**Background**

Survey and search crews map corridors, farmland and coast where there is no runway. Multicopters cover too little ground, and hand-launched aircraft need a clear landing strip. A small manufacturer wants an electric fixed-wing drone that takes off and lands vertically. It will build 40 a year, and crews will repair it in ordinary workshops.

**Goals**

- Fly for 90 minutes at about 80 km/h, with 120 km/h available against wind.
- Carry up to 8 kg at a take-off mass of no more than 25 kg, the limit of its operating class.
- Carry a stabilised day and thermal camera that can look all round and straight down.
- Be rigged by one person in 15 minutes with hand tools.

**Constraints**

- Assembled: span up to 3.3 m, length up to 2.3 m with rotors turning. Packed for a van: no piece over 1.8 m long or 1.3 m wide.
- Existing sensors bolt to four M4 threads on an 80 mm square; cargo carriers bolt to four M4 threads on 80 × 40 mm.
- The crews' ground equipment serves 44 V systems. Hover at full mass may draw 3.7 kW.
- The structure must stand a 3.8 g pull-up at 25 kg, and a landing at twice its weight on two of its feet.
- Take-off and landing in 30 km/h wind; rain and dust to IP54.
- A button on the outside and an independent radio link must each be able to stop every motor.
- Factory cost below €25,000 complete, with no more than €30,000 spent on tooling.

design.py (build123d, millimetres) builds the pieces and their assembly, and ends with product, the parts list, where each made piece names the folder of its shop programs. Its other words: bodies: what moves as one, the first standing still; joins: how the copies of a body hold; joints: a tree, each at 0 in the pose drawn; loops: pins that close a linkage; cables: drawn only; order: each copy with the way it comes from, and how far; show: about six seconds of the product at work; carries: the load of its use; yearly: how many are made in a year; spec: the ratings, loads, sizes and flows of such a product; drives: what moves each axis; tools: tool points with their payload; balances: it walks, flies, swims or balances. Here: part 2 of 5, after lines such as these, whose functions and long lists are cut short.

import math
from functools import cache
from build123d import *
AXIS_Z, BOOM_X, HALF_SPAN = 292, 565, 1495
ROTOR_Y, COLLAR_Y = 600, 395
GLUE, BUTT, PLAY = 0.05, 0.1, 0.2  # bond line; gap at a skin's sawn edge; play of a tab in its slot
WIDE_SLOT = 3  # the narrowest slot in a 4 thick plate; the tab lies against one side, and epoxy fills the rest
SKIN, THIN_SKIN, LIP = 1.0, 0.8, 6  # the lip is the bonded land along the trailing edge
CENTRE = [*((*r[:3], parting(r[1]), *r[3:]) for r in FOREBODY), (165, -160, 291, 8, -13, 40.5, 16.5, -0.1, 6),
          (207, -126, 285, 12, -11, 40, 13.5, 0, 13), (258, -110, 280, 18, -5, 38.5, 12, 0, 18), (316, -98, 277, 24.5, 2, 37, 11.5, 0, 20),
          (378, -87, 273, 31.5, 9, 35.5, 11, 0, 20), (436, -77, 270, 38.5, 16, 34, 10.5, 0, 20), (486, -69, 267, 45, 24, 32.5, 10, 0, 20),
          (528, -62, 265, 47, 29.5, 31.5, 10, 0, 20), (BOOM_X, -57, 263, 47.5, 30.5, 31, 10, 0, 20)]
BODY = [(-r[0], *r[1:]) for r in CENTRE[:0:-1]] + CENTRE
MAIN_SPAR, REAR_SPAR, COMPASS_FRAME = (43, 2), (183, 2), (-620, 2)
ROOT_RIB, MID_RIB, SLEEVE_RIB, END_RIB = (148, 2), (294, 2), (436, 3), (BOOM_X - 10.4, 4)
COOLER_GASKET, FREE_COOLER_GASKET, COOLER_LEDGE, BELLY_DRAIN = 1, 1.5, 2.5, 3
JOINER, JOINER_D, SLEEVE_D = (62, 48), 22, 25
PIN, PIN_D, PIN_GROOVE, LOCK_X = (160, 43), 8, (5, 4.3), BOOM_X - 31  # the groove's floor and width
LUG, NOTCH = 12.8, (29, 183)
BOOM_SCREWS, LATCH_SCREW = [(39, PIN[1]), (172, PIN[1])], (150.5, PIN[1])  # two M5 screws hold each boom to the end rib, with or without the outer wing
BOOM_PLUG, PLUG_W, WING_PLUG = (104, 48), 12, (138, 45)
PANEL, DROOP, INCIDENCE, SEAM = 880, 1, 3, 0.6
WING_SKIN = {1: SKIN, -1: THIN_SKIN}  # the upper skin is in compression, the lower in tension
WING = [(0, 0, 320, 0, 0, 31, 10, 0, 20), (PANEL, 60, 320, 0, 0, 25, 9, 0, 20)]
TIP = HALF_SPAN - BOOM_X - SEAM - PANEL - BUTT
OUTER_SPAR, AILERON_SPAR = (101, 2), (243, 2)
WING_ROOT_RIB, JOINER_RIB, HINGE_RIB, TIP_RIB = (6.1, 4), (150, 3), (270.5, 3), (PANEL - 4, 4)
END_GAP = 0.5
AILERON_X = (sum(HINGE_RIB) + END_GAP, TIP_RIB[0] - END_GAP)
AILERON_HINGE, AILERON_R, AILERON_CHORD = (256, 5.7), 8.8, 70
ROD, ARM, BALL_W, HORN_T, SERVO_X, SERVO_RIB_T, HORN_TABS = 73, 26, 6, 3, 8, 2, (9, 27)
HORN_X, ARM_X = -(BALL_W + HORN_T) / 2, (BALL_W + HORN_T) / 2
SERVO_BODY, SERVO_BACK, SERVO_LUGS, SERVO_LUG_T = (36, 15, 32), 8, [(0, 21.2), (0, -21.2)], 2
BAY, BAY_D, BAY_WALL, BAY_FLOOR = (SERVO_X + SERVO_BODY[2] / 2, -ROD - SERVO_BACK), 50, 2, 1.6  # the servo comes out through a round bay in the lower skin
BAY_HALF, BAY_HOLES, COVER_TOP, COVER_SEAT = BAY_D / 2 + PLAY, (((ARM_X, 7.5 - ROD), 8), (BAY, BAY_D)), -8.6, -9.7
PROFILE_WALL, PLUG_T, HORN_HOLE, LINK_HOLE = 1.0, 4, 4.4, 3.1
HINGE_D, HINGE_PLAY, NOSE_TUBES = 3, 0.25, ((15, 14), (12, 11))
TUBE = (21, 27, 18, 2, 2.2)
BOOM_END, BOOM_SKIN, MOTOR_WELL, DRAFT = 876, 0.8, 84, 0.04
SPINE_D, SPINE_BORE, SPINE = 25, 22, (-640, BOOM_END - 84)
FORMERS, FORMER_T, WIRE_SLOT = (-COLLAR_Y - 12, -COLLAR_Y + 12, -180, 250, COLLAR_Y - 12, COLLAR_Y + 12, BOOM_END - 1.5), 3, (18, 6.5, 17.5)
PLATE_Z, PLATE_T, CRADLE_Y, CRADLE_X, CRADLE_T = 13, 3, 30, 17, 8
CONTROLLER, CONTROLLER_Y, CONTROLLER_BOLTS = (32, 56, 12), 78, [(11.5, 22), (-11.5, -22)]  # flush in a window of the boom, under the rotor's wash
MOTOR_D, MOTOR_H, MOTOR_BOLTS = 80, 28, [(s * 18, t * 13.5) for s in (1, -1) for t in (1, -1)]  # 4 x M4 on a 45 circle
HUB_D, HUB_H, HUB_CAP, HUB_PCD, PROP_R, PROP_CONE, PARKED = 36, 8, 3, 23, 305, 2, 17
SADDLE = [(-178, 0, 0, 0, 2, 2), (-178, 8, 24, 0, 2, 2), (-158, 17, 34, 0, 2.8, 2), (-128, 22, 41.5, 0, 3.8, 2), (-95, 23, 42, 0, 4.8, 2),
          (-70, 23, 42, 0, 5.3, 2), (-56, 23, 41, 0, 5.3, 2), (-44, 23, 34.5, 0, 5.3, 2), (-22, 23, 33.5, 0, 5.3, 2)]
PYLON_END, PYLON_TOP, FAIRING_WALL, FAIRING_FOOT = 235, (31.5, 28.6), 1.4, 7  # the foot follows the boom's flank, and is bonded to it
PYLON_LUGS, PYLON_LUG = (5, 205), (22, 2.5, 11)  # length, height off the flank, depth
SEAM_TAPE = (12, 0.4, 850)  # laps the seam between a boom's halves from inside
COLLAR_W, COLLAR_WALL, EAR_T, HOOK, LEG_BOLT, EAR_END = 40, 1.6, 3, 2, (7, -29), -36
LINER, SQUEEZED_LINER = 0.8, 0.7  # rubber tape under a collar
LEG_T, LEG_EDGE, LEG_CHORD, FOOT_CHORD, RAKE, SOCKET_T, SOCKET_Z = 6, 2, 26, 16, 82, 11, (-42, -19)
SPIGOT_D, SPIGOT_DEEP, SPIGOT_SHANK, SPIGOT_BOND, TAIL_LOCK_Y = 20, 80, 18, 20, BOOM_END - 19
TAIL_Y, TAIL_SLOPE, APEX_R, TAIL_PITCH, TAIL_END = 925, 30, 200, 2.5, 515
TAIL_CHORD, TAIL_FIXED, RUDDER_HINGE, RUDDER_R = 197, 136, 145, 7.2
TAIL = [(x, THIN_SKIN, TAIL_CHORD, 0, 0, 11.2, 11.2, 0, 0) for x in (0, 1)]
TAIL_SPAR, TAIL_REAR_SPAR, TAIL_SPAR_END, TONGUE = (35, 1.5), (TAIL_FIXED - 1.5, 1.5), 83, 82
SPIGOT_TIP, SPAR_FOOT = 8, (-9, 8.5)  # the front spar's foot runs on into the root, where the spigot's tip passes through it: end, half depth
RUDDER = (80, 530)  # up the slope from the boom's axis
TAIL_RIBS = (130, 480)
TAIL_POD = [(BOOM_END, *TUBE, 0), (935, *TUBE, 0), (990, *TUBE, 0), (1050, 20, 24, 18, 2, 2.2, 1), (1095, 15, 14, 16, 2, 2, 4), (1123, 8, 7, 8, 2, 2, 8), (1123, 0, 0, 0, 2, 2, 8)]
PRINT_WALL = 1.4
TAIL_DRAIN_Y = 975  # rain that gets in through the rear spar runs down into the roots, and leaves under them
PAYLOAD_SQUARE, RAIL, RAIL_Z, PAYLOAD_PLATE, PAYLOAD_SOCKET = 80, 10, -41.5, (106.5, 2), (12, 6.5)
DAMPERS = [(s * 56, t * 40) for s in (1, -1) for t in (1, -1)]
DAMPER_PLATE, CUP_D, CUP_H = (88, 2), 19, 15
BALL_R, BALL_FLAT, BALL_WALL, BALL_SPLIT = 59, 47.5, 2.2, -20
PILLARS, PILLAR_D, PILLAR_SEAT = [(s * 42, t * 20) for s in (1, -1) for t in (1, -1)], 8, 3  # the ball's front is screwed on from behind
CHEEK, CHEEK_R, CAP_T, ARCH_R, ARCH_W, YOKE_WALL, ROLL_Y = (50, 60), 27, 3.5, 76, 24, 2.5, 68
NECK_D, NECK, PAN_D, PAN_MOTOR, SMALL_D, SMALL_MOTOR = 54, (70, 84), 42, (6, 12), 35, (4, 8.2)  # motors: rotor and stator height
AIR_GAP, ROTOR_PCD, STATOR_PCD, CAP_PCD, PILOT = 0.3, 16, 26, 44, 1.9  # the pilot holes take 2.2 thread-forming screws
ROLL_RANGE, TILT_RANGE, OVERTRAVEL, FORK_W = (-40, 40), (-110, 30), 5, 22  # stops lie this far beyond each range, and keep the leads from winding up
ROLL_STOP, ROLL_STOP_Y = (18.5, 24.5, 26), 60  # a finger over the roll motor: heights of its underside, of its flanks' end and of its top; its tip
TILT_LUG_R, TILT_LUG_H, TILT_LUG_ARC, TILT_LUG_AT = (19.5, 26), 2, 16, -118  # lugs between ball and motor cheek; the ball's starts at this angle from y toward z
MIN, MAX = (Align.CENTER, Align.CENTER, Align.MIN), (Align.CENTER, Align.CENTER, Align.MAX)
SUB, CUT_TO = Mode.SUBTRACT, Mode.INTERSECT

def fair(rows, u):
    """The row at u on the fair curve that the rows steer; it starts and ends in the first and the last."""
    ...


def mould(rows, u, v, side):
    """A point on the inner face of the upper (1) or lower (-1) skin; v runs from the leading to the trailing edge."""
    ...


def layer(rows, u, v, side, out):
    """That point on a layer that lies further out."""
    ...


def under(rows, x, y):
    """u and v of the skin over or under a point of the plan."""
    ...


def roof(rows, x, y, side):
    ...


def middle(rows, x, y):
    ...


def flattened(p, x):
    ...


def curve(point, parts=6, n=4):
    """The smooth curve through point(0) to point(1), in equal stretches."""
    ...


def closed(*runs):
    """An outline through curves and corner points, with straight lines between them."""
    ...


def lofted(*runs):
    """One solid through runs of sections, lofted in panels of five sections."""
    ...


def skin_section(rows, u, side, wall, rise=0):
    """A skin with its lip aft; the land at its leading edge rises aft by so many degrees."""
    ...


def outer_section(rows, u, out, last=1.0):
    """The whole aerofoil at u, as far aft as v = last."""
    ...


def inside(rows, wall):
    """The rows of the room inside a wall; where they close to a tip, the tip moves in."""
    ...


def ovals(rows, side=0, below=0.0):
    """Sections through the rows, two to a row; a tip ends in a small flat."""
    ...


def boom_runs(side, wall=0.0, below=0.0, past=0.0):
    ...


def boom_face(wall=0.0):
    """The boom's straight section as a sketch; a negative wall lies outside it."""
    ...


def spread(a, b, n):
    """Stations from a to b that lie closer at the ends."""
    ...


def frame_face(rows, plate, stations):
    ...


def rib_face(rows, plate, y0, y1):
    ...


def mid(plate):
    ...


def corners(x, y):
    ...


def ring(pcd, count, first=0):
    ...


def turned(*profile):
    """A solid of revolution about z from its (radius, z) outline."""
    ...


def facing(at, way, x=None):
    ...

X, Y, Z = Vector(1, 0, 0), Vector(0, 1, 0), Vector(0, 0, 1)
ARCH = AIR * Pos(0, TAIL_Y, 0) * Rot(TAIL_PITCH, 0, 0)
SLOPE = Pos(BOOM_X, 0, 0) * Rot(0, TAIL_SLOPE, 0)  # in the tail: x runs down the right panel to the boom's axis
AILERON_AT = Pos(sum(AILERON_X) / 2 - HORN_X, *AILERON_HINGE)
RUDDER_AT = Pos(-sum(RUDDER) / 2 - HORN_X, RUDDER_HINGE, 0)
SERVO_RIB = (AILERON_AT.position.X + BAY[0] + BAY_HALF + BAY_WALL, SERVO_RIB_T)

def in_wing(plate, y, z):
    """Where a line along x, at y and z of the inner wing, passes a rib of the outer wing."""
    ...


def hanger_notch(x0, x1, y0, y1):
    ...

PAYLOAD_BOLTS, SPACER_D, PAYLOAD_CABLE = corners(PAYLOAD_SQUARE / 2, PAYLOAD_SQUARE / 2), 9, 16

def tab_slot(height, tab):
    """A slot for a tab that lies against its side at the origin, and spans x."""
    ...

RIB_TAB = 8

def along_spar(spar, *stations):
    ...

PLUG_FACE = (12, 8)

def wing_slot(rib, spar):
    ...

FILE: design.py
def make_outer_spar():
    with BuildPart() as spar:
        with BuildSketch():
            add(frame_face(WING, OUTER_SPAR, spread(sum(WING_ROOT_RIB), TIP_RIB[0], 8)))
            for rib, way in ((WING_ROOT_RIB, 1), (TIP_RIB, -1)):
                x, z = wing_slot(rib, OUTER_SPAR)
                with Locations((x + way, z)):
                    Rectangle(rib[1] + 2, RIB_TAB)
            for rib in (JOINER_RIB, HINGE_RIB, SERVO_RIB):
                with Locations(wing_slot(rib, OUTER_SPAR)):
                    Rectangle(rib[1] + PLAY, RIB_TAB + PLAY, mode=SUB)
            for stations, window in (((320, 385), (52, 18)), ((450, 515, 580, 675, 745, 815), (56, 22))):
                with Locations(*[(x, middle(WING, x, mid(OUTER_SPAR))) for x in stations]):
                    SlotOverall(*window, mode=SUB)
            with Locations(*[(x, middle(WING, x, mid(OUTER_SPAR))) for x in (195, 235)]):
                Circle(9, mode=SUB)
        extrude(amount=OUTER_SPAR[1] / 2, both=True)
    return spar.part


def make_aileron_spar():
    with BuildPart() as spar:
        with BuildSketch():
            add(frame_face(WING, AILERON_SPAR, spread(sum(HINGE_RIB), TIP_RIB[0], 8)))
            with Locations(wing_slot(SERVO_RIB, AILERON_SPAR)):
                Rectangle(SERVO_RIB[1] + PLAY, RIB_TAB + PLAY, mode=SUB)
            with Locations(*[(x, middle(WING, x, mid(AILERON_SPAR))) for x in (*range(310, 600, 54), *range(680, 860, 54))]):
                SlotOverall(40, 8, mode=SUB)
        extrude(amount=AILERON_SPAR[1] / 2, both=True)
    return spar.part


def wing_rib_face(rib, end):
    """A rib that runs aft from the outer spar, with a tab into it."""
    with BuildSketch() as face:
        add(rib_face(WING, rib, sum(OUTER_SPAR), end))
        with Locations((mid(OUTER_SPAR) + 1, wing_slot(rib, OUTER_SPAR)[1])):
            Rectangle(OUTER_SPAR[1] + 2, RIB_TAB)
    return face.sketch


def end_rib_face(rib):
    """A rib over the whole chord, with a slot for the outer spar."""
    with BuildSketch() as face:
        add(rib_face(WING, rib, fair(WING, sum(rib) / PANEL)[1] + 2, 296))
        with Locations((OUTER_SPAR[0], wing_slot(rib, OUTER_SPAR)[1])):
            add(tab_slot(WIDE_SLOT, RIB_TAB), rotation=-90, mode=SUB)
    return face.sketch


def make_wing_root_rib():
    with BuildPart() as rib:
        with BuildSketch():
            add(end_rib_face(WING_ROOT_RIB))
            with Locations(in_wing(WING_ROOT_RIB, *JOINER)):
                Circle((JOINER_D + PLAY) / 2, mode=SUB)
            with Locations(in_wing(WING_ROOT_RIB, *PIN)):
                Circle((PIN_D + PLAY) / 2, mode=SUB)
            with Locations(in_wing(WING_ROOT_RIB, *WING_PLUG)):
                Rectangle(PLUG_FACE[0] + PLAY, PLUG_FACE[1] + 2 * PLAY, rotation=INCIDENCE, mode=SUB)
            with Locations((58, 9), (160, 10)):
                SlotOverall(42, 16, mode=SUB)
            with Locations((255, 5)):
                SlotOverall(44, 7, rotation=-4, mode=SUB)
        extrude(amount=WING_ROOT_RIB[1] / 2, both=True)
    return rib.part


def make_joiner_rib():
    with BuildPart() as rib:
        with BuildSketch():
            add(wing_rib_face(JOINER_RIB, 296))
            with Locations(in_wing(JOINER_RIB, *JOINER)):
                Circle((JOINER_D + PLAY) / 2, mode=SUB)
            with Locations((185, 8.5)):
                SlotOverall(80, 13, rotation=-3, mode=SUB)
        extrude(amount=JOINER_RIB[1] / 2, both=True)
    return rib.part


def make_hinge_rib():
    with BuildPart() as rib:
        with BuildSketch():
            add(wing_rib_face(HINGE_RIB, 296))
            with Locations((165, 9)):
                SlotOverall(106, 14, rotation=-2, mode=SUB)
            with Locations(AILERON_HINGE):
                Circle((HINGE_D + HINGE_PLAY) / 2, mode=SUB)
        extrude(amount=HINGE_RIB[1] / 2, both=True)
    return rib.part


def make_tip_rib():
    with BuildPart() as rib:
        with BuildSketch():
            add(end_rib_face(TIP_RIB))
            with Locations((165, 8)):
                SlotOverall(110, 16, mode=SUB)
            with Locations(AILERON_HINGE):
                Circle((HINGE_D + HINGE_PLAY) / 2, mode=SUB)
        extrude(amount=TIP_RIB[1] / 2, both=True)
    return rib.part


def make_servo_rib():
    with BuildPart() as rib:
        with BuildSketch():
            add(wing_rib_face(SERVO_RIB, AILERON_SPAR[0]))
            with Locations((mid(AILERON_SPAR) - 1, wing_slot(SERVO_RIB, AILERON_SPAR)[1])):
                Rectangle(AILERON_SPAR[1] + 2, RIB_TAB)
            with Locations((125, 9), (AILERON_HINGE[0] + BAY[1], 8)):
                SlotOverall(34, 16, mode=SUB)
        extrude(amount=SERVO_RIB[1] / 2, both=True)
    return rib.part


def tip_sections(wall):
    """The tip rounds off in plan and in thickness; a wall leaves the room inside it."""
    _, y0, y1, _, _, rise, depth, above, below = WING[-1]
    rows = []
    for k in range(9):
        turn = math.radians(k * 84 / 8)
        x, f = (TIP - wall) * math.sin(turn) / math.sin(math.radians(84)), math.cos(turn)
        front, rear = y0 + 130 * (1 - f) + 1.5 * wall, y1 + LIP - 30 * (1 - f) - 22 * wall
        rows.append((x, front, rear, 0, 0, max(rise * f - wall, 0.3), max(depth * f - wall, 0.3), above, below))
    return [outer_section([r, (r[0] + 1, *r[1:])], 0, 0.3 if wall else (SKIN + THIN_SKIN) / 2) for r in rows]


def wing_tip(hand):
    with BuildPart() as tip:
        add(lofted(tip_sections(0)))
        add(lofted(tip_sections(PRINT_WALL)), mode=SUB)
        if hand < 0:
            mirror(about=Plane.YZ, mode=Mode.REPLACE)
    return tip.part


def make_right_tip():
    return wing_tip(1)


def make_left_tip():
    return wing_tip(-1)


# the pin's z runs inboard from its collar; the plunger springs into a groove at its tip, beyond the length that bears
PIN_SEAT = BOOM_X + SEAM + sum(WING_ROOT_RIB) + 0.2
PIN_R, GROOVE_Z = PIN_D / 2 - 0.025, PIN_SEAT - LOCK_X
WING_PIN = [(0, -2), (6.5, -2), (6.5, 0), (PIN_R, 0), (PIN_R, GROOVE_Z - PIN_GROOVE[1] / 2), (PIN_GROOVE[0] / 2, GROOVE_Z - PIN_GROOVE[1] / 2), (PIN_GROOVE[0] / 2, GROOVE_Z + PIN_GROOVE[1] / 2),
            (PIN_R, GROOVE_Z + PIN_GROOVE[1] / 2), (PIN_R, GROOVE_Z + 5), (PIN_R - 1, GROOVE_Z + 6), (0, GROOVE_Z + 6)]


def make_wing_pin():
    return turned(*WING_PIN)


# ================================================================ control surfaces: nose radius, chord behind the hinge, height of the trailing edge
AILERON, RUDDERVATOR = (AILERON_R, AILERON_CHORD, -AILERON_HINGE[1]), (RUDDER_R, TAIL_CHORD - RUDDER_HINGE, 0)


def underside(surface, y):
    r, chord, edge = surface
    return -r + (edge - THIN_SKIN + r) * y / chord


def surface_face(surface, wall=0.0):
    """A control surface's section about its hinge, or the room inside its wall."""
    r, chord, edge = surface
    end = chord - 12 * wall
    top = r + (edge + THIN_SKIN - r) * end / chord
    with BuildSketch() as face:
        with BuildLine():
            ThreePointArc((0, r - wall), (wall - r, 0), (0, wall - r))
            Polyline((0, wall - r), (end, underside(surface, end) + wall), (end, top - wall), (0, r - wall))
        make_face()
    return face.sketch


def control_surface(surface, length):
    """A hollow extruded profile; the horn's two tabs are bonded into holes at its middle. z lies along the hinge."""
    with BuildPart() as part:
        with BuildSketch():
            add(surface_face(surface))
            add(surface_face(surface, PROFILE_WALL), mode=SUB)
        extrude(amount=length / 2, both=True)
        with Locations(*[facing((y, underside(surface, y), 0), Y) for y in HORN_TABS]):
            Cylinder(HORN_HOLE / 2, 4, mode=SUB)
    return part.part


def make_aileron():
    return control_surface(AILERON, AILERON_X[1] - AILERON_X[0])


def make_ruddervator():
    return control_surface(RUDDERVATOR, RUDDER[1] - RUDDER[0])


def end_plug(surface):
    with BuildPart() as plug:
        with BuildSketch():
            add(surface_face(surface, PROFILE_WALL + 0.1))
            Rectangle(1.2 * surface[1], 40, mode=CUT_TO)
            Circle(HINGE_D / 2 + 0.025, mode=SUB)
        extrude(amount=PLUG_T / 2, both=True)
    return plug.part


def make_aileron_plug():
    return end_plug(AILERON)


def make_ruddervator_plug():
    return end_plug(RUDDERVATOR)


def horn(surface):
    with BuildPart() as part:
        with BuildSketch():
            Polygon((1, underside(surface, 1)), (-4, -ARM), (3, -ARM - 2.6), (34, underside(surface, 34) - 2), (34, underside(surface, 34)), align=None)
            with Locations(*[(y, underside(surface, y)) for y in HORN_TABS]):
                Rectangle(3, 5)
            with Locations((0, -ARM)):
                Circle(4.2)
                Circle(LINK_HOLE / 2, mode=SUB)
        extrude(amount=HORN_T / 2, both=True)
    return part.part


def make_aileron_horn():
    return horn(AILERON)


def make_ruddervator_horn():
    return horn(RUDDERVATOR)


WING_BAY, TAIL_BAY = AILERON_AT.position + Vector(BAY), Vector(0, RUDDER_HINGE + BAY[1])  # the servo's middle, which is the origin of mount and cover


def servo_mount(rows, bay):
    """A box that is bonded between the skins and against a rib; the servo's lugs are screwed up against its two bosses."""
    outside = BAY_HALF + BAY_WALL

    def section(half, lower):
        return Plane.YZ * Pos(-bay.Y, -bay.Z - lower) * rib_face(rows, (bay.X - outside, 2 * outside), bay.Y - half, bay.Y + half)
    with BuildPart() as room:
        extrude(section(BAY_HALF, BAY_FLOOR), BAY_HALF, both=True)
        with Locations(*[(0, s * (SERVO_BODY[0] / 2 + 0.1 + 5), SERVO_LUG_T / 2) for s in (1, -1)]):
            Box(7, 10, 40, align=MIN, mode=SUB)
    with BuildPart() as mount:
        extrude(section(outside, 0), outside, both=True)
        add(room.part, mode=SUB)
        with BuildSketch():
            RectangleRounded(30, 24, 8)
        extrude(amount=40, mode=SUB)
        with BuildSketch(Plane.YZ):
            SlotOverall(16, 8)  # for the servo's lead and its plug
        extrude(amount=outside, both=True, mode=SUB)
        with Locations(*[(x, y, SERVO_LUG_T / 2) for x, y in SERVO_LUGS]):
            Cylinder(PILOT / 2, 7, align=MIN, mode=SUB)
    return mount.part


def make_wing_servo_mount():
    return servo_mount(WING, WING_BAY)


def make_tail_servo_mount():
    return servo_mount(TAIL, TAIL_BAY)


def servo_cover(rows, bay, skin, hand):
    """Fills the bay flush with the skin, but for a notch for the arm; its posts clamp the servo's lugs."""
    (u, front), (_, rear) = (under(rows, bay.X, bay.Y + s * (BAY_HALF + 2)) for s in (-1, 1))
    outside = curve(lambda t: flattened(layer(rows, u, front + (rear - front) * t, -1, skin) - bay, 0), 1)
    with BuildPart() as cover:
        extrude(Face(closed(outside, *((0, (outside[0] @ t).Y, COVER_TOP) for t in (1, 0)))), BAY_HALF, both=True)
        Cylinder(BAY_D / 2 - PLAY, 40, mode=CUT_TO)
        with Locations((ARM_X + HORN_T / 2 + 0.7 - BAY[0], SERVO_BACK - 10.5)):
            Box(20, 40, 40, align=(Align.MAX, Align.MIN, Align.CENTER), mode=SUB)
        with Locations(*[(x, y, COVER_SEAT) for x, y in SERVO_LUGS]):
            Cylinder(3, -COVER_SEAT - SERVO_LUG_T / 2, align=MIN)
            Cylinder(2.4 / 2, 20, mode=SUB)
            Cylinder(4.6 / 2, 10, align=MAX, mode=SUB)
        if hand < 0:
            mirror(about=Plane.YZ, mode=Mode.REPLACE)
    return cover.part


def make_right_wing_cover():
    return servo_cover(WING, WING_BAY, WING_SKIN[-1], 1)


def make_left_wing_cover():
    return servo_cover(WING, WING_BAY, WING_SKIN[-1], -1)


def make_right_tail_cover():
    return servo_cover(TAIL, TAIL_BAY, THIN_SKIN, 1)


def make_left_tail_cover():
    return servo_cover(TAIL, TAIL_BAY, THIN_SKIN, -1)


# ================================================================ foam in the wings
FOAM_GAP, LINING, DUCT_Y, INNER_DUCT, OUTER_DUCT = 0.03, 5, 106, (40, 13), (14, 10)
INNER_WEBS, OUTER_WEBS = ((-80, -20), (82, 130)), ((48,), (173,))  # ahead of the spar, and behind it
SERVO_LEAD = Vector(AILERON_AT.position.X + SERVO_X + SERVO_BODY[2], WING_BAY.Y, WING_BAY.Z)
WING_LEAD = [Vector(30, *in_wing(WING_ROOT_RIB, *WING_PLUG)), Vector(JOINER_RIB[0], 170, 9), Vector(HINGE_RIB[0], 128, 9), Vector(SERVO_LEAD.X + 30, 128, 9), SERVO_LEAD + X * 30, SERVO_LEAD]


def foam_section(rows, u, deep=FOAM_GAP, fore=0.03, aft=0.95):
    """The room that lies so deep under both skins."""
    return closed(*(curve(lambda v, s=s: mould(rows, u, fore + (aft - fore) * (v if s > 0 else 1 - v), s) - Z * s * deep) for s in (1, -1)))


def block(x0, x1, y0, y1):
    """All that lies over and under a rectangle of the plan."""
    return Solid.make_box(x1 - x0, y1 - y0, 400, Plane((x0, y0, -200)))


def bags(xs, ys):
    """The plan of the hollows between ribs at xs, and between spars and webs at ys; each is (face, thickness), and a web has none."""
    def gaps(walls):
        return [(sum(a) + (LINING if a[1] else LINING / 2), b[0] - (LINING if b[1] else LINING / 2)) for a, b in zip(walls, walls[1:])]
    return [block(*x, *y) for x in gaps(xs) for y in gaps(ys)]


def hollows(sections, ribs, spar, rear, webs):
    """The rooms that the bags keep free: from end to end ahead of the spar, and from rib to rib behind it."""
    front, aft = ([(y, 0) for y in row] for row in webs)
    with BuildPart() as rooms:
        add(bags([ribs[0], ribs[-1]], [(-300, 0), *front, spar]) + bags(ribs, [spar, *aft, rear]))
        add(lofted(sections), mode=CUT_TO)
    return rooms.part


def duct(points, size):
    """The straight stretches of a cable way, which overlap at its corners."""
    return [facing((a + b) / 2, b - a, Z.cross(b - a)) * Solid.make_box(*size, (b - a).length + 8, Plane((-size[0] / 2, -size[1] / 2, -(b - a).length / 2 - 4))) for a, b in zip(points, points[1:])]


def through_ribs(y):
    """Points of a line that passes the windows of the inner wing's ribs."""
    return [Vector(mid(rib), y, middle(BODY, mid(rib), y)) for rib in (ROOT_RIB, MID_RIB, SLEEVE_RIB)]


def inner_foam(hand):
    first, last, end = len(CENTRE) + 6.2, len(BODY) - 1, END_RIB[0] - 48
    stations = [first + (last - first) * k / 16 for k in range(17)]
    hollow = hollows([foam_section(BODY, u, LINING, 0.12, 0.86) for u in stations], (ROOT_RIB, MID_RIB, SLEEVE_RIB, (END_RIB[0] - 10, 1)), MAIN_SPAR, REAR_SPAR, INNER_WEBS)
    with BuildPart() as foam:
        add(lofted([foam_section(BODY, u) for u in stations]))
        add(block(sum(ROOT_RIB), END_RIB[0] - 10, -300, REAR_SPAR[0]), mode=CUT_TO)
        add(hollow, mode=SUB)
        for room in (block(0, BOOM_X, MAIN_SPAR[0], sum(MAIN_SPAR)), *(block(rib[0], sum(rib), mid(MAIN_SPAR), 300) for rib in (MID_RIB, SLEEVE_RIB)),
                     block(mid(SLEEVE_RIB) - 4, BOOM_X, mid(MAIN_SPAR), JOINER[0] + SLEEVE_D / 2 + 1), block(end, BOOM_X, mid(MAIN_SPAR), 300),
                     *duct([*through_ribs(DUCT_Y), Vector(END_RIB[0] - 26, DUCT_Y, BOOM_PLUG[1])], INNER_DUCT)):
            add(room, mode=SUB)
        with Locations(*[facing((x, mid(MAIN_SPAR), z), Y) for x, z in along_spar(MAIN_SPAR, 225, 365)[:2]], facing(through_ribs(142)[2], X)):
            Cylinder(5, 8)  # it runs from bay to bay through the holes in spar and ribs
        if hand < 0:
            mirror(about=Plane.YZ, mode=Mode.REPLACE)
    return foam.part


def outer_foam(hand):
    mount = BAY_HALF + BAY_WALL
    hollow = hollows([foam_section(WING, u, LINING, 0.13, 0.84) for u in (0, 1)], (WING_ROOT_RIB, JOINER_RIB, HINGE_RIB, SERVO_RIB, TIP_RIB), OUTER_SPAR, AILERON_SPAR, OUTER_WEBS)
    with BuildPart() as foam:
        add(lofted([foam_section(WING, u) for u in (0, 1)]))
        add(block(sum(WING_ROOT_RIB), TIP_RIB[0], -10, AILERON_SPAR[0]), mode=CUT_TO)
        add(hollow, mode=SUB)
        for room in (block(0, PANEL, OUTER_SPAR[0], sum(OUTER_SPAR)), *(block(rib[0], sum(rib), mid(OUTER_SPAR), 300) for rib in (JOINER_RIB, HINGE_RIB, SERVO_RIB)),
                     block(0, sum(JOINER_RIB) + 4, mid(OUTER_SPAR), in_wing(JOINER_RIB, *JOINER)[0] + JOINER_D / 2 + 1), block(0, 32, 180, 230),
                     block(WING_BAY.X - mount, mid(SERVO_RIB), WING_BAY.Y - mount, WING_BAY.Y + mount), *duct(WING_LEAD, OUTER_DUCT)):
            add(room, mode=SUB)
        with Locations(*[facing((x, mid(OUTER_SPAR), middle(WING, x, mid(OUTER_SPAR))), Y) for x in (195, 450, 745)], facing((mid(JOINER_RIB), 205, 7.5), X)):
            Cylinder(5, 8)
        if hand < 0:
            mirror(about=Plane.YZ, mode=Mode.REPLACE)
    return foam.part


# ================================================================ booms and legs
MOTORS = [Pos(0, -ROTOR_Y), Pos(0, ROTOR_Y) * Rot(0, 0, 180)]  # in the boom; each controller lies toward the wing
HANGER_SLOT = (-LUG / 2 - 1, LUG / 2 + 1, *NOTCH)
DRAINS, DRAIN_D, TAIL_LOCK_HOLE = [(x, s * ROTOR_Y + y) for s in (-1, 1) for x, y in MOTOR_BOLTS], 8, 8


def boom_shell(side):
    with BuildPart() as shell:
        add(lofted(*boom_runs(side, past=-BUTT)))
        add(lofted(*boom_runs(side, BOOM_SKIN, 1, 1)), mode=SUB)
    return shell.part


def controller_window(end):
    with BuildSketch() as window:
        with Locations((0, end * (ROTOR_Y - CONTROLLER_Y))):
            RectangleRounded(CONTROLLER[0] + 1, CONTROLLER[1] + 1, 3.5)
    return window.sketch


def make_upper_boom():
    with BuildPart() as shell:
        add(boom_shell(1))
        with Locations(*MOTORS):
            Cylinder(MOTOR_WELL / 2, 40, align=MIN, mode=SUB)
        for end in (-1, 1):
            extrude(controller_window(end), 40, mode=SUB)
        extrude(hanger_notch(*HANGER_SLOT), 40, mode=SUB)
        with Locations((0, TAIL_LOCK_Y)):
            Cylinder(TAIL_LOCK_HOLE / 2, 40, align=MIN, mode=SUB)
    return shell.part


def make_lower_boom():
    with BuildPart() as shell:
        add(boom_shell(-1))
        with Locations(*DRAINS):
            Cylinder(DRAIN_D / 2, 40, align=MAX, mode=SUB)  # drains, and the way to the motors' screws
    return shell.part


def seam_face(more=0.0, outside=BOOM_SKIN):
    """The tapes inside both seams of a boom, or the room that they need."""
    with BuildSketch() as tapes:
        add(boom_face(outside))
        add(boom_face(BOOM_SKIN + SEAM_TAPE[1] + more), mode=SUB)
        Rectangle(100, SEAM_TAPE[0] + 4 * more, mode=CUT_TO)
    return tapes.sketch


def make_seam_tape():
    with BuildPart() as tape:
        extrude(seam_face().faces().sort_by(Axis.X)[-1], SEAM_TAPE[2] / 2, both=True)
    return tape.part


def make_former():
    with BuildPart() as former:
        with BuildSketch():
            add(boom_face(BOOM_SKIN + GLUE))
            add(seam_face(GLUE, -1), mode=SUB)
            Circle((SPINE_D + PLAY) / 2, mode=SUB)
            with Locations((0, WIRE_SLOT[2])):
                SlotOverall(*WIRE_SLOT[:2], mode=SUB)
        extrude(amount=FORMER_T / 2, both=True)
    return former.part


CRADLE_SCREWS, TONGUE_SCREWS = corners(CRADLE_X, CRADLE_Y), [(x, CONTROLLER_Y + y) for x, y in CONTROLLER_BOLTS]


def make_motor_plate():
    """Carries a lift motor, and its controller on the tongue."""
    end = CONTROLLER_Y + CONTROLLER[1] / 2
    with BuildPart() as plate:
        with BuildSketch():
            Polygon((-26, -38), (26, -38), (26, 30), (17, 50), (17, end), (-17, end), (-17, 50), (-26, 30), align=None)
            fillet(vertices(), 6)
            SlotOverall(54, 22, rotation=90, mode=SUB)
            with Locations((0, CONTROLLER_Y - 8)):
                SlotOverall(56, 13, rotation=90, mode=SUB)
            with Locations(*MOTOR_BOLTS):
                Circle(4.5 / 2, mode=SUB)
            with Locations(*TONGUE_SCREWS):
                Circle(3 / 2, mode=SUB)
        extrude(amount=-PLATE_T)
        with Locations(*CRADLE_SCREWS):
            CounterSinkHole(3.4 / 2, 6.8 / 2, counter_sink_angle=90)
    return plate.part


CRADLE_HALF, CRADLE_HOLE = 21, (8.5, 10.5)  # depth of thread and of drilling


def cradle_face():
    with BuildSketch() as face:
        Polygon((-CRADLE_HALF, PLATE_Z), (-CRADLE_HALF, 0), (-8, -15.2), (8, -15.2), (CRADLE_HALF, 0), (CRADLE_HALF, PLATE_Z), align=None)
        with Locations((0, SPINE_D / 2)):
            SlotCenterToCenter(SPINE_D, SPINE_D + PLAY, rotation=90, mode=SUB)
    return face.sketch


def make_cradle():
    """Bonded under the spine; the motor plate is screwed down on its ears. z lies along the spine."""
    with BuildPart() as cradle:
        extrude(cradle_face(), CRADLE_T / 2, both=True)
        with Locations(*[facing((s * CRADLE_X, PLATE_Z, 0), Y) for s in (1, -1)]):
            Cylinder(1.5, CRADLE_HOLE[0], align=MAX, mode=SUB)
            Cylinder(2.5 / 2, CRADLE_HOLE[1], align=MAX, mode=SUB)
    return cradle.part


# front and rear end, eye, its bore, metal above it, and the boom's screw
FRONT_HANGER, REAR_HANGER = (NOTCH[0] + 3, JOINER[0] + 15, JOINER, JOINER_D, 15, BOOM_SCREWS[0]), (PIN[0] - 9, NOTCH[1] - 4, PIN, PIN_D, 8, BOOM_SCREWS[1])
HANGER_R, BOOM_SINK, LUG_HOLE, LUG_HOLE_Z, LUG_HOLE_PITCH = 14.3, 11.3, 12, 26, 21


def lug_holes(length):
    """Where the lightening holes lie along a hanger, from its middle."""
    count = length // LUG_HOLE_PITCH
    return [(k - (count - 1) / 2) * LUG_HOLE_PITCH for k in range(count)]


def hanger_face(top):
    with BuildSketch() as face:
        Circle(HANGER_R)
        Rectangle(LUG, top, align=(Align.CENTER, Align.MIN))
        fillet(vertices().filter_by_position(Axis.Y, 1, HANGER_R), 7.5)
        fillet(vertices().group_by(Axis.Y)[-1], 2)  # lead-in between the ribs
        Circle((SPINE_D + PLAY) / 2, mode=SUB)
    return face.sketch


def hanger(fore, aft, eye, bore, above, bolt):
    """Bonded on the spine; its lug is screwed to the end rib, and the joiner or the pin passes through it. z runs forward along the spine, from its middle."""
    centre = (fore + aft) / 2
    with BuildPart() as part:
        extrude(hanger_face(eye[1] + above), (aft - fore) / 2, both=True)
        for s in (1, -1):  # sunk from both sides, so that it serves either boom
            for (y, z), d, sink in ((eye, bore, bore + 1.2), (bolt, 5.5, BOOM_SINK)):
                with Locations(facing((s * LUG / 2, z, centre - y), X * s)):
                    CounterSinkHole(d / 2, sink / 2, LUG, 90)
        with Locations(*[facing((0, LUG_HOLE_Z, along), X) for along in lug_holes(aft - fore)]):
            Cylinder(LUG_HOLE / 2, 2 * LUG, mode=SUB)
    return part.part


def make_front_hanger():
    return hanger(*FRONT_HANGER)


def make_rear_hanger():
    return hanger(*REAR_HANGER)


def make_plug_post():
    with BuildPart() as post:
        with Locations((0, 0, 9)):
            Box(PLUG_W, 40, 7, align=MIN)
        Cylinder((SPINE_D + PLAY) / 2, 40, rotation=(90, 0, 0), mode=SUB)
    return post.part


def boom_seat():
    """What a fairing leaves free: it sits on the boom's trimmed rim, with room for filled epoxy above."""
    with BuildSketch(Plane.XZ) as room:
        add(boom_face(-0.45))
        Rectangle(2 * (TUBE[0] + GLUE), 100, mode=CUT_TO)
    return room.sketch


def make_saddle():
    with BuildPart() as saddle:
        add(lofted(ovals(SADDLE, 1)))
        add(lofted(ovals(inside(SADDLE[:-1] + [(SADDLE[-1][0] + 1, *SADDLE[-1][1:])], FAIRING_WALL), 1, 1)).split(Plane.XY.offset(FAIRING_FOOT)), mode=SUB)
        extrude(boom_seat(), 200, mode=SUB)
        with BuildSketch(Plane.YZ):  # no feather edge where the flanks run out into the boom
            Polygon((SADDLE[4][0] - 10, 0), (SADDLE[3][0] - 12, 16), (SADDLE[0][0], 16), (SADDLE[0][0], 0), align=None)
        extrude(amount=30, both=True, mode=SUB)
    return saddle.part


def make_pylon():
    """Fairs the boom into the wing's underside, and covers the hangers."""
    with BuildPart() as pylon:
        for wall, foot, mode in ((0, 0, Mode.ADD), (FAIRING_WALL, FAIRING_FOOT, SUB)):
            with BuildSketch(Plane.YZ):
                Polygon((SADDLE[-1][0], foot), (PYLON_END, foot), (PYLON_END, PYLON_TOP[1] - wall), (SADDLE[-1][0], PYLON_TOP[0] - wall), align=None)
            extrude(amount=SADDLE[-1][1] - wall, both=True, mode=mode)
        extrude(boom_seat(), 300, both=True, mode=SUB)
        extrude(hanger_notch(*HANGER_SLOT), 40, mode=SUB)
        length, proud, depth = PYLON_LUG
        with BuildSketch(Plane.XY.offset(PYLON_TOP[1] - depth)):
            for y in PYLON_LUGS:
                for s in (1, -1):
                    flank = SADDLE[-1][1] - 0.5
                    Polygon(*[(s * (flank + out), y + along) for out, along in ((0, -length / 2), (proud + 0.5, 4 - length / 2), (proud + 0.5, length / 2 - 4), (0, length / 2))][::s], align=None)
        extrude(amount=depth)
    return pylon.part


# the socket's z runs forward from the boom's end, the spigot's from the tail's face
SOCKET_LENGTH, SOCKET_WAIST, LOCK_Z = BOOM_END - SPINE[1], 23, BOOM_END - TAIL_LOCK_Y
TAIL_SOCKET = [(SPIGOT_D / 2 + 0.5, 0), (SPINE_D / 2, 0), (SPINE_D / 2, LOCK_Z - 6), (16, LOCK_Z - 6), (16, LOCK_Z + 6), (SOCKET_WAIST / 2, LOCK_Z + 6), (SOCKET_WAIST / 2, SOCKET_LENGTH),
               (SPINE_BORE / 2 - 0.1, SOCKET_LENGTH), (SPINE_BORE / 2 - 0.1, SOCKET_LENGTH + 29), (SPINE_BORE / 2 - 1, SOCKET_LENGTH + 30), (9, SOCKET_LENGTH + 30),
               (9, SPIGOT_DEEP + 1), (SPIGOT_D / 2, SPIGOT_DEEP + 1), (SPIGOT_D / 2, 0.5)]
SPIGOT_R, SPIGOT_BORE, SPIGOT_FLOOR, SPIGOT_END = SPIGOT_D / 2 - 0.03, 15, 4 - SPIGOT_BOND, BOOM_END - TAIL_Y - mid(TAIL_SPAR) - 4
SPIGOT = [(0, SPIGOT_END), (SPIGOT_TIP / 2 - 0.5, SPIGOT_END), (SPIGOT_TIP / 2, SPIGOT_END + 0.5), (SPIGOT_TIP / 2, SPIGOT_END + 9), (6, -SPIGOT_BOND), (SPIGOT_SHANK / 2, -SPIGOT_BOND),
          (SPIGOT_SHANK / 2, 0), (SPIGOT_R, 0), (SPIGOT_R, SPIGOT_DEEP - 1), (SPIGOT_R - 1, SPIGOT_DEEP), (SPIGOT_BORE / 2, SPIGOT_DEEP), (SPIGOT_BORE / 2, SPIGOT_FLOOR), (0, SPIGOT_FLOOR)]
SOCKET_R, LOCK_PIN_HOLE = TAIL_SOCKET[3][0], 5.2


def make_tail_socket():
    with BuildPart() as socket:
        add(turned(*TAIL_SOCKET))
        with Locations(facing((0, 0, LOCK_Z), Y)):
            Cylinder(5 / 2, 20, align=MIN, mode=SUB)
    return socket.part

def make_tail_spigot():
    """The lock screw seats on the socket, and stands right through the spigot's wall."""
    with BuildPart() as spigot:
        add(turned(*SPIGOT))
        with Locations(facing((0, 0, LOCK_Z), Y)):
            Cylinder(LOCK_PIN_HOLE / 2, 20, align=MIN, mode=SUB)
    return spigot.part


LEG_HOLE, COLLAR_HOLE = 4.2, 4.5


def collar_face(outer):
    """Half a leg collar: the halves hook into each other on top, low under the rotor, and the leg's two screws draw them shut."""
    side, crown = SOCKET_T / 2, TUBE[1] + SQUEEZED_LINER + COLLAR_WALL
    start, lip, top = 2 * HOOK + PLAY if outer else -2 * HOOK, crown + HOOK, crown + HOOK + COLLAR_WALL
    with BuildSketch() as face:
        add(boom_face(-SQUEEZED_LINER - COLLAR_WALL))
        Polygon((0, 0), (0, EAR_END), (side + EAR_T, EAR_END), (side + EAR_T, -TUBE[2] - 5), (15, -14), align=None)
        Polygon((start, 20), (start + HOOK, 20), (start + HOOK, lip - 0.1), (start, lip - 0.1), align=None)
        if outer:
            Polygon((start, 20), (14, 20), (start + HOOK, top), (start, top), align=None)
        add(boom_face(-SQUEEZED_LINER), mode=SUB)
        Polygon((start, 50), (-40, 50), (-40, -50), (side, -50), (side, 0), (start, 0), align=None, mode=SUB)
        if outer:
            Polygon((0, crown + 0.1), (HOOK, crown + 0.1), (HOOK, lip), (start + 1, lip), (start + 1, top), (0, top), align=None)
    return face.sketch


def collar_half(outer):
    with BuildPart() as half:
        extrude(collar_face(outer), COLLAR_W / 2, both=True)
        with Locations(*[facing((0, LEG_BOLT[1], s * LEG_BOLT[0]), X) for s in (1, -1)]):
            Cylinder(COLLAR_HOLE / 2, 12, align=MIN, mode=SUB)
    return half.part


def make_collar_half():
    return collar_half(False)


def make_collar_hook():
    return collar_half(True)


def socket_face():
    with BuildSketch() as face:
        RectangleRounded(SOCKET_T, LEG_CHORD + 4, 5)
        RectangleRounded(LEG_T + PLAY, LEG_CHORD + PLAY, LEG_EDGE + PLAY / 2, mode=SUB)
    return face.sketch


def make_leg_socket():
    with BuildPart() as socket:
        extrude(Pos(0, 0, SOCKET_Z[0]) * socket_face(), SOCKET_Z[1] - SOCKET_Z[0])
        with Locations(*[(0, s * LEG_BOLT[0], LEG_BOLT[1]) for s in (1, -1)]):
            Cylinder(LEG_HOLE / 2, SOCKET_T, rotation=(0, 90, 0), mode=SUB)
    return socket.part


def leg_face():
    """A blade that rakes away from the wing, toward -x."""
    knee, foot = SOCKET_Z[0] - 6, -AXIS_Z
    with BuildSketch() as face:
        Polygon((-LEG_CHORD / 2, SOCKET_Z[1] - 0.5), (-LEG_CHORD / 2, knee), (-RAKE - FOOT_CHORD / 2, foot), (-RAKE + FOOT_CHORD / 2, foot), (LEG_CHORD / 2, knee), (LEG_CHORD / 2, SOCKET_Z[1] - 0.5), align=None)
        fillet(vertices().filter_by_position(Axis.Y, knee - 1, knee + 1), 30)
        fillet(vertices().group_by(Axis.Y)[0], 7)
        fillet(vertices().group_by(Axis.Y)[-1], 4)
    return face.sketch


def make_leg():
    with BuildPart() as leg:
        extrude(leg_face(), LEG_T / 2, both=True)
        fillet(faces().filter_by(Plane.XY).edges(), LEG_EDGE)
        with Locations(*[(s * LEG_BOLT[0], LEG_BOLT[1]) for s in (1, -1)]):
            Cylinder(LEG_HOLE / 2, LEG_T, mode=SUB)
    return leg.part


HUB_BOLTS = ring(HUB_PCD, 4, 45)
HUB = [(0, -6), (4.5, -6), (4.95, -5.5), (4.95, 0), (HUB_D / 2, 0), (HUB_D / 2, HUB_CAP - 1), (HUB_D / 2 - 1, HUB_CAP), (0, HUB_CAP)]


def make_hub_cap():
    with BuildPart() as cap:
        add(turned(*HUB))
        with Locations(*[(x, y, HUB_CAP) for x, y in HUB_BOLTS]):
            CounterSinkHole(3.4 / 2, 6.8 / 2, counter_sink_angle=90)  # propeller hub: 4 x M3 on a 23 circle
    return cap.part


# ================================================================ tail
def tail_path(start, out=0.0):
    """The arch in the x-z plane, from start up the right panel to the same place on the left; out lies above its middle."""
    straight = (BOOM_X - APEX_R * math.sin(math.radians(TAIL_SLOPE))) / math.cos(math.radians(TAIL_SLOPE))
    foot, knee, centre = ((SLOPE * Pos(-a, 0, z)).position for a, z in ((start, out), (straight, out), (straight, -APEX_R)))
    left = Vector(-knee.X, 0, knee.Z)
    return [Edge.make_line(foot, knee), Edge.make_three_point_arc(knee, centre + Z * (APEX_R + out), left), Edge.make_line(left, (-foot.X, 0, foot.Z))]


def along_tail(section, start):
    return Solid.sweep(SLOPE * Pos(-start, 0, 0) * Face(section), Wire(tail_path(start)), is_frenet=True)


TAIL_BAY_HOLES = [(facing((s * p.origin.X, p.origin.Y, p.origin.Z), (s * p.z_dir.X, 0, p.z_dir.Z)), d)
                  for p, d in ((Plane(SLOPE * RUDDER_AT * Pos(x, y, -11)), d) for (x, y), d in BAY_HOLES) for s in (1, -1)]


def tail_skin(side):
    with BuildPart() as skin:
        add(along_tail(skin_section(TAIL, 0, side, THIN_SKIN), 30))
        Box(2 * (TAIL_END - BUTT), 2 * (TAIL_FIXED - BUTT), 800, mode=CUT_TO)
        if side < 0:
            for place, d in TAIL_BAY_HOLES:
                with Locations(place):
                    Cylinder(d / 2, 10, mode=SUB)
    return skin.part


def make_upper_tail():
    return tail_skin(1)


def make_lower_tail():
    return tail_skin(-1)


TAIL_RIB_AT, TAIL_TAB = [*TAIL_RIBS, -RUDDER_AT.position.X - BAY[0] - BAY_HALF - BAY_WALL - SERVO_RIB_T / 2], 6
SPAR_EYES = [(s * BOOM_X, -mid(TAIL_SPAR) * math.tan(math.radians(TAIL_PITCH))) for s in (1, -1)]  # on the booms' axes


def up_the_slopes(*stations):
    """Places in a tail spar's sketch, on both panels."""
    return [Pos(s * p.X, p.Z) * Rot(0, 0, -s * TAIL_SLOPE) for p in ((SLOPE * Pos(-a, 0, 0)).position for a in stations) for s in (1, -1)]


def tail_spar(spar):
    half = min(roof(TAIL, 0, y, 1) for y in (spar[0], sum(spar))) - GLUE
    with BuildPart() as part:
        with BuildSketch():
            add(Face(Plane.XZ.to_local_coords(closed(tail_path(TAIL_SPAR_END, half), [e.reversed() for e in tail_path(TAIL_SPAR_END, -half)[::-1]]))))
            with Locations(*up_the_slopes(*TAIL_RIB_AT)):
                Rectangle(SERVO_RIB_T + PLAY, TAIL_TAB + PLAY, mode=SUB)
            with Locations(*up_the_slopes(162, 210, *range(275, 460, 44), 510)):
                SlotOverall(34, round(0.8 * half), mode=SUB)
            if spar is TAIL_SPAR:
                with Locations(*up_the_slopes((TAIL_SPAR_END + 2 + SPAR_FOOT[0]) / 2)):
                    Rectangle(TAIL_SPAR_END + 2 - SPAR_FOOT[0], 2 * SPAR_FOOT[1])
                with Locations(*SPAR_EYES):
                    Circle(SPIGOT_TIP / 2 + 0.1, mode=SUB)
        extrude(amount=spar[1] / 2, both=True)
    return part.part


def make_tail_spar():
    return tail_spar(TAIL_SPAR)


def make_tail_rear_spar():
    return tail_spar(TAIL_REAR_SPAR)


def make_tail_rib():
    with BuildPart() as rib:
        with BuildSketch():
            add(rib_face(TAIL, (0, 1), sum(TAIL_SPAR), TAIL_REAR_SPAR[0]))
            for spar, way in ((TAIL_SPAR, 1), (TAIL_REAR_SPAR, -1)):
                with Locations((mid(spar) + way, 0)):
                    Rectangle(spar[1] + 2, TAIL_TAB)
            with Locations((TAIL_BAY.Y, 0)):
                SlotOverall(38, 12, mode=SUB)
            with Locations((110, 0)):
                SlotOverall(28, 9, mode=SUB)
        extrude(amount=SERVO_RIB_T / 2, both=True)
    return rib.part


def trailing_section(wall=0.0):
    """The fixed trailing part of the tail's section, beside the ruddervators, or the room inside its wall."""
    half, ahead = roof(TAIL, 0, TAIL_FIXED, 1) + THIN_SKIN, 8 * wall
    return closed((0, TAIL_FIXED - ahead, half), (0, TAIL_CHORD - ahead, THIN_SKIN), (0, TAIL_CHORD - ahead, -THIN_SKIN), (0, TAIL_FIXED - ahead, -half))


HINGE_BUSH, FAIRING_SKIN = (HINGE_D + 0.3, 7), 1.8


def make_apex_fairing():
    with BuildPart() as fairing:
        add(along_tail(trailing_section(), RUDDER[1] + END_GAP))
        add(along_tail(trailing_section(FAIRING_SKIN), RUDDER[1] + END_GAP + HINGE_BUSH[1] - 1), mode=SUB)
        for s in (1, -1):
            p, way = (SLOPE * Pos(-RUDDER[1] - END_GAP, RUDDER_HINGE, 0)).position, Plane(SLOPE).x_dir
            with Locations(facing((s * p.X, p.Y, p.Z), (s * way.X, 0, way.Z))):
                Cylinder(HINGE_BUSH[0] / 2, 2 * HINGE_BUSH[1], mode=SUB)
    return fairing.part


def tail_root(hand, keep):
    """The boom's end, with the stub and tongue that the tail's skins are bonded to. Its cone is printed apart, behind the skins' edge."""
    tail = Pos(-BOOM_X, 0, -AXIS_Z) * ARCH
    panel, fixed = tail * SLOPE, under(TAIL, 0, TAIL_FIXED)[1]
    nose = [curve(lambda v, s=s: layer(TAIL, 0, (v if s > 0 else 1 - v) * fixed, s, THIN_SKIN)) for s in (1, -1)]
    whole = Face(closed(nose[0], (0, TAIL_CHORD, THIN_SKIN), (0, TAIL_CHORD, -THIN_SKIN), nose[1]))
    tongue, room = (Plane.YZ * rib_face([(*r[:5], r[5] - wall, r[6] - wall, 0, 0) for r in TAIL], (0, 1), 4 + 5 * wall, TAIL_FIXED - 1 - wall) for wall in (0.1, 0.1 + PRINT_WALL))
    deep = roof(TAIL, 0, TAIL_FIXED, 1) + THIN_SKIN - PRINT_WALL - 0.4
    aft_room = Face(closed((0, TAIL_FIXED + 2, deep), (0, TAIL_CHORD - 13, 0.8), (0, TAIL_CHORD - 13, -0.8), (0, TAIL_FIXED + 2, -deep)))
    skins = Solid.make_box(100, TAIL_FIXED + 20, 200).moved(tail * Pos(TAIL_END - 100, -20, -60))
    with BuildPart() as root:
        extrude(panel * whole, RUDDER[0] - END_GAP, dir=-Plane(panel).x_dir)
        add(skins, mode=SUB)
        extrude(panel * Pos(-40, 0, 0) * tongue, TONGUE - 40, dir=-Plane(panel).x_dir)
        add(lofted(ovals(TAIL_POD)))
        add(lofted(ovals(inside([(BOOM_END + SPIGOT_BOND + 2, *TAIL_POD[0][1:]), (950, *TAIL_POD[0][1:])] + TAIL_POD[2:], PRINT_WALL))), mode=SUB)
        extrude(panel * Pos(-8, 0, 0) * room, TONGUE, dir=-Plane(panel).x_dir, mode=SUB)
        extrude(panel * Pos(-2, 0, 0) * aft_room, RUDDER[0] - END_GAP - HINGE_BUSH[1] - 2 - PRINT_WALL, dir=-Plane(panel).x_dir, mode=SUB)
        with BuildSketch(Plane.XZ.offset(-BOOM_END - 8)):  # the spigot's boss stands on two ribs
            add(boom_face(PRINT_WALL + 0.2))
            Circle(SPIGOT_SHANK / 2 + 2.5, mode=SUB)
            Rectangle(100, 3, mode=SUB)
        extrude(amount=5 - SPIGOT_BOND, mode=SUB)
        with Locations(panel * facing((END_GAP - RUDDER[0], RUDDER_HINGE, 0), X)):
            Cylinder(HINGE_BUSH[0] / 2, 2 * HINGE_BUSH[1], mode=SUB)
        with BuildSketch(Plane.XZ.offset(-BOOM_END)):
            Circle(SPIGOT_SHANK / 2 + 0.1)
            with Locations((0, WIRE_SLOT[2])):
                SlotOverall(*WIRE_SLOT[:2])
        extrude(amount=-SPIGOT_BOND - 4, mode=SUB)
        with Locations((0, TAIL_DRAIN_Y)):
            Cylinder(BELLY_DRAIN / 2, 2 * TUBE[2], align=MAX, mode=SUB)
        split(bisect_by=Plane(tail * facing((0, TAIL_FIXED, 0), Y)), keep=keep)
        if hand < 0:
            mirror(about=Plane.YZ, mode=Mode.REPLACE)
    return root.part


def make_right_tail_root():
    return tail_root(1, Keep.BOTTOM)


def make_left_tail_root():
    return tail_root(-1, Keep.BOTTOM)


def make_right_tail_cone():
    return tail_root(1, Keep.TOP)


def make_left_tail_cone():
    return tail_root(-1, Keep.TOP)


# ================================================================ gimbal
def make_payload_plate():
    with BuildPart() as plate:
        with BuildSketch():
            RectangleRounded(160, 106, 14)
            Circle(PAYLOAD_CABLE / 2, mode=SUB)
            with Locations((46, 0), (-46, 0)):
                RectangleRounded(44, 44, 10, mode=SUB)
            with Locations(*PAYLOAD_BOLTS):
                Circle(4.5 / 2, mode=SUB)
            with Locations(*DAMPERS):
                Circle(4.5 / 2, mode=SUB)
        extrude(amount=PAYLOAD_PLATE[1])
    return plate.part


CUP = [(2, 0), (CUP_D / 2 - 1, 0), (CUP_D / 2, 1), (CUP_D / 2, CUP_H), (2, CUP_H)]


def make_damper_cup():
    return turned(*CUP)


DAMPER_NECK, BRACE_FEET = 13, [(0.75 * x, 0.75 * y) for x, y in DAMPERS]


def make_damper_plate():
    with BuildPart() as plate:
        with BuildSketch():
            Circle(31)
            for x, y in DAMPERS[:2]:
                SlotCenterPoint((0, 0), (x, y), 22)
            Circle(PAN_D / 2 + 0.5, mode=SUB)
            with Locations(*DAMPERS):
                Circle(DAMPER_NECK / 2, mode=SUB)
            with Locations(*BRACE_FEET):
                Circle(2.4 / 2, mode=SUB)
        extrude(amount=DAMPER_PLATE[1])
    return plate.part


COLLAR_D, COLLAR_TOP = 46.5, PAYLOAD_PLATE[0] - 2
PAN_TOP = NECK[1] + sum(PAN_MOTOR) + AIR_GAP
RELEASE_Z = PAN_TOP - 5.5


def make_gimbal_collar():
    """Takes the pan motor, whose plug mates with the socket in its top, and is braced down to the damper plate."""
    base = sum(DAMPER_PLATE)
    with BuildPart() as collar:
        with Locations((0, 0, base)):
            Cylinder(COLLAR_D / 2, COLLAR_TOP - base, align=MIN)
        with BuildSketch(Plane.XY.offset(PAN_TOP)):
            RectangleRounded(88, 58, 20)
        extrude(amount=COLLAR_TOP - PAN_TOP)
        for x, y in BRACE_FEET:
            reach = math.hypot(x, y)
            with BuildSketch(Plane((0, 0, 0), x_dir=(x, y, 0), z_dir=(y, -x, 0))):
                Polygon((reach - 21, PAN_TOP + 1), (reach - 4, base), (reach + 4, base), (reach + 4, base + 5), (reach - 9, PAN_TOP + 1), align=None)
            extrude(amount=3.5, both=True)
        with Locations((0, 0, PAN_TOP)):
            Cylinder(PAN_D / 2 + 0.1, 20, align=MAX, mode=SUB)
            Cylinder(PAYLOAD_SOCKET[0] / 2 + 0.1, 20, mode=SUB)
        with Locations((0, 0, RELEASE_Z)):
            Cylinder(3.2 / 2, COLLAR_D + 2, rotation=(0, 90, 0), mode=SUB)
        with Locations(*[(x, y, base) for x, y in BRACE_FEET]):
            Cylinder(PILOT / 2, 5.5, align=MIN, mode=SUB)
    return collar.part


ROLL_BACK, ARM_T = ROLL_Y + sum(SMALL_MOTOR) + AIR_GAP, 11
ROTOR_BOLTS, STATOR_BOLTS, CAP_BOLTS = ring(ROTOR_PCD, 3, 90), ring(STATOR_PCD, 3, 90), ring(CAP_PCD, 3, 90)


def bend_face(inner, outer, start, end):
    """The pan arm seen from the side: aft from the neck and down behind the ball, between two depths of its section."""
    y, z, r = ROLL_BACK - 50, NECK[1] - ARM_T - 50, 50
    with BuildSketch(Plane.YZ) as face:
        with BuildLine():
            for depth in (inner, outer):
                Line((start, z + r + depth), (y, z + r + depth))
                CenterArc((y, z), r + depth, 0, 90)
                Line((y + r + depth, z), (y + r + depth, end))
            Line((start, z + r + inner), (start, z + r + outer))
            Line((y + r + inner, end), (y + r + outer, end))
        make_face()
    return face.sketch


def roll_stop_face():
    """The finger's section; at either stop the upper face of the yoke's fork lies flat on one of its flanks."""
    turn, (low, shoulder, top) = math.radians(ROLL_RANGE[1] + OVERTRAVEL), ROLL_STOP
    narrow, wide = ((z * math.cos(turn) - FORK_W / 2) / math.sin(turn) for z in (low, shoulder))
    with BuildSketch(Plane.XZ.offset(-ROLL_STOP_Y)) as face:
        Polygon((narrow, low), (wide, shoulder), (wide, top), (-wide, top), (-wide, shoulder), (-narrow, low), align=None)
    return face.sketch


def make_pan_arm():
    with BuildPart() as arm:
        with Locations((0, 0, NECK[0])):
            Cylinder(NECK_D / 2, NECK[1] - NECK[0], align=MIN)
        extrude(bend_face(0, ARM_T, 14, 0), 14, both=True)
        with Locations(facing((0, ROLL_BACK, 0), Y)):
            Cylinder(SMALL_D / 2 + 1, ARM_T, align=MIN)
        extrude(roll_stop_face(), ROLL_BACK + 1 - ROLL_STOP_Y, dir=Y)
        Cylinder(ARCH_R + 1, ARCH_W + 2, rotation=(90, 0, 0), mode=SUB)  # the yoke rolls under the neck
        extrude(bend_face(5.5, 9.5, -2, -2), 2.5, both=True, mode=SUB)  # cable way
        for place, d in ((Pos(0, 0, NECK[1]), 7), (facing((0, ROLL_BACK, 0), -Y), 14)):
            with Locations(place):
                Cylinder(d / 2, 5.5, align=MAX, mode=SUB)
        with Locations(*[facing((x, -y, NECK[1] - 3), -Z) for x, y in ROTOR_BOLTS], *[facing((x, ROLL_BACK + 4, -z), Y) for x, z in STATOR_BOLTS]):
            Cylinder(2.7 / 2, 10, mode=SUB)
            Cylinder(2.6, 12, align=MIN, mode=SUB)
    return arm.part


def ball_room(grow):
    """The ball's outline with its two flats, grown all round."""
    with BuildSketch() as room:
        Circle(BALL_R + grow)
        Rectangle(2 * (BALL_FLAT + grow), 200, mode=CUT_TO)
    return room.sketch


def tilt_lug_face(x, start):
    """A sector about the tilt axis, on the side face at x."""
    with BuildSketch(Plane.YZ.offset(x)) as face:
        Circle(TILT_LUG_R[1])
        Circle(TILT_LUG_R[0], mode=SUB)
        Polygon((0, 0), *ring(2 * BALL_R, 1, start), *ring(2 * BALL_R, 1, start + TILT_LUG_ARC), align=None, mode=CUT_TO)
    return face.sketch


def make_yoke():
    """An arch over the ball and a fork behind it, which meet in the two cheeks."""
    clear = CHEEK[0] - BALL_FLAT
    with BuildPart() as yoke:
        for plane, radius, width in ((Plane.XZ, ARCH_R, ARCH_W), (Plane.XY, ROLL_Y, FORK_W)):
            with BuildSketch(plane):
                Circle(radius)
                Rectangle(2 * CHEEK[1], 100, align=(Align.CENTER, Align.MIN), mode=CUT_TO)
                add(ball_room(clear), mode=SUB)
            extrude(amount=width / 2, both=True)
        with BuildSketch(Plane.XZ):  # the arch is a channel, open toward the ball
            Circle(ARCH_R - YOKE_WALL)
            with Locations((0, CHEEK_R + YOKE_WALL)):
                Rectangle(2 * (CHEEK[1] - YOKE_WALL), 100, align=(Align.CENTER, Align.MIN), mode=CUT_TO)
        extrude(amount=ARCH_W / 2 - YOKE_WALL, both=True, mode=SUB)
        with Locations(facing((0, ROLL_Y, 0), Y)):
            Cylinder(SMALL_D / 2, ROLL_Y - BALL_R - clear, align=MAX)
        with BuildSketch():
            add(ball_room(clear + 3))
            Rectangle(200, 100, align=(Align.CENTER, Align.MIN), mode=CUT_TO)
        extrude(amount=2, both=True, mode=SUB)  # cable groove
        for s in (1, -1):
            with Locations(facing((s * CHEEK[0], 0, 0), X * s, Y * s)):
                Cylinder(CHEEK_R, CHEEK[1] - CHEEK[0], align=MIN)
                Cylinder(SMALL_D / 2 + 0.5, CHEEK[1] - CHEEK[0], align=MIN, mode=SUB)
                with Locations(*[(x, y, CHEEK[1] - CHEEK[0]) for x, y in CAP_BOLTS]):
                    Cylinder(PILOT / 2, 7, align=MAX, mode=SUB)
            with Locations((s * CHEEK[0], CHEEK_R - 5, 0)):
                Box(7, 14, 4, mode=SUB)
        for limit, side in zip(TILT_RANGE, (1, -1)):
            extrude(tilt_lug_face(CHEEK[0], TILT_LUG_AT - limit + side * (OVERTRAVEL + TILT_LUG_ARC)), TILT_LUG_H, dir=-X)
        with Locations(facing((0, ROLL_Y, 0), Y)):
            Cylinder(3.5, 20, mode=SUB)
        with Locations(*[facing((x, ROLL_Y - 3, -z), -Y) for x, z in ROTOR_BOLTS]):
            Cylinder(2.7 / 2, 10, mode=SUB)
            Cylinder(2.6, 8, align=MIN, mode=SUB)
    return yoke.part


BEARING = (15, 24, 5)  # 6802
STUB_IN = CHEEK[1] - BALL_FLAT
CAP_RIM = [(CHEEK_R, 0), (CHEEK_R, 1.5), (CHEEK_R - 2, CAP_T), (0, CAP_T)]
MOTOR_CAP = [(0, 0), *CAP_RIM]
AXLE_CAP = [(0, -3), (4, -3), (4, -STUB_IN - BEARING[2]), (7, -STUB_IN - BEARING[2]), (BEARING[0] / 2, -STUB_IN - BEARING[2] + 0.5), (BEARING[0] / 2, -STUB_IN), (8.5, -STUB_IN), (8.5, 0), *CAP_RIM]
CAP_BORE, MOTOR_SINK = 1.8, 5.7


def cheek_cap(profile):
    with BuildPart() as cap:
        add(turned(*profile))
        with Locations(*[(x, y, CAP_T) for x, y in CAP_BOLTS]):
            CounterBoreHole(2.4 / 2, 4.5 / 2, CAP_BORE, CAP_T)
    return cap.part


def make_motor_cap():
    with BuildPart() as cap:
        add(cheek_cap(MOTOR_CAP))
        with Locations(*[(x, y, CAP_T) for x, y in STATOR_BOLTS]):
            CounterSinkHole(2.7 / 2, MOTOR_SINK / 2, counter_sink_angle=90)
    return cap.part


AXLE_HOLE = -STUB_IN + 4.5


def make_axle_cap():
    with BuildPart() as cap:
        add(cheek_cap(AXLE_CAP))
        with Locations(facing((0, 0, AXLE_HOLE), -X)):
            Cylinder(2, 10, align=MIN, mode=SUB)  # the cameras' cable enters the hollow axle
    return cap.part


def ball(wall):
    with BuildPart() as solid:
        Sphere(BALL_R - wall, rotation=(0, 90, 0))
        Box(2 * (BALL_FLAT - wall), 200, 200, mode=CUT_TO)
    return solid.part


PILLAR_FACES = [facing((x, BALL_SPLIT, z), Y) for x, z in PILLARS]
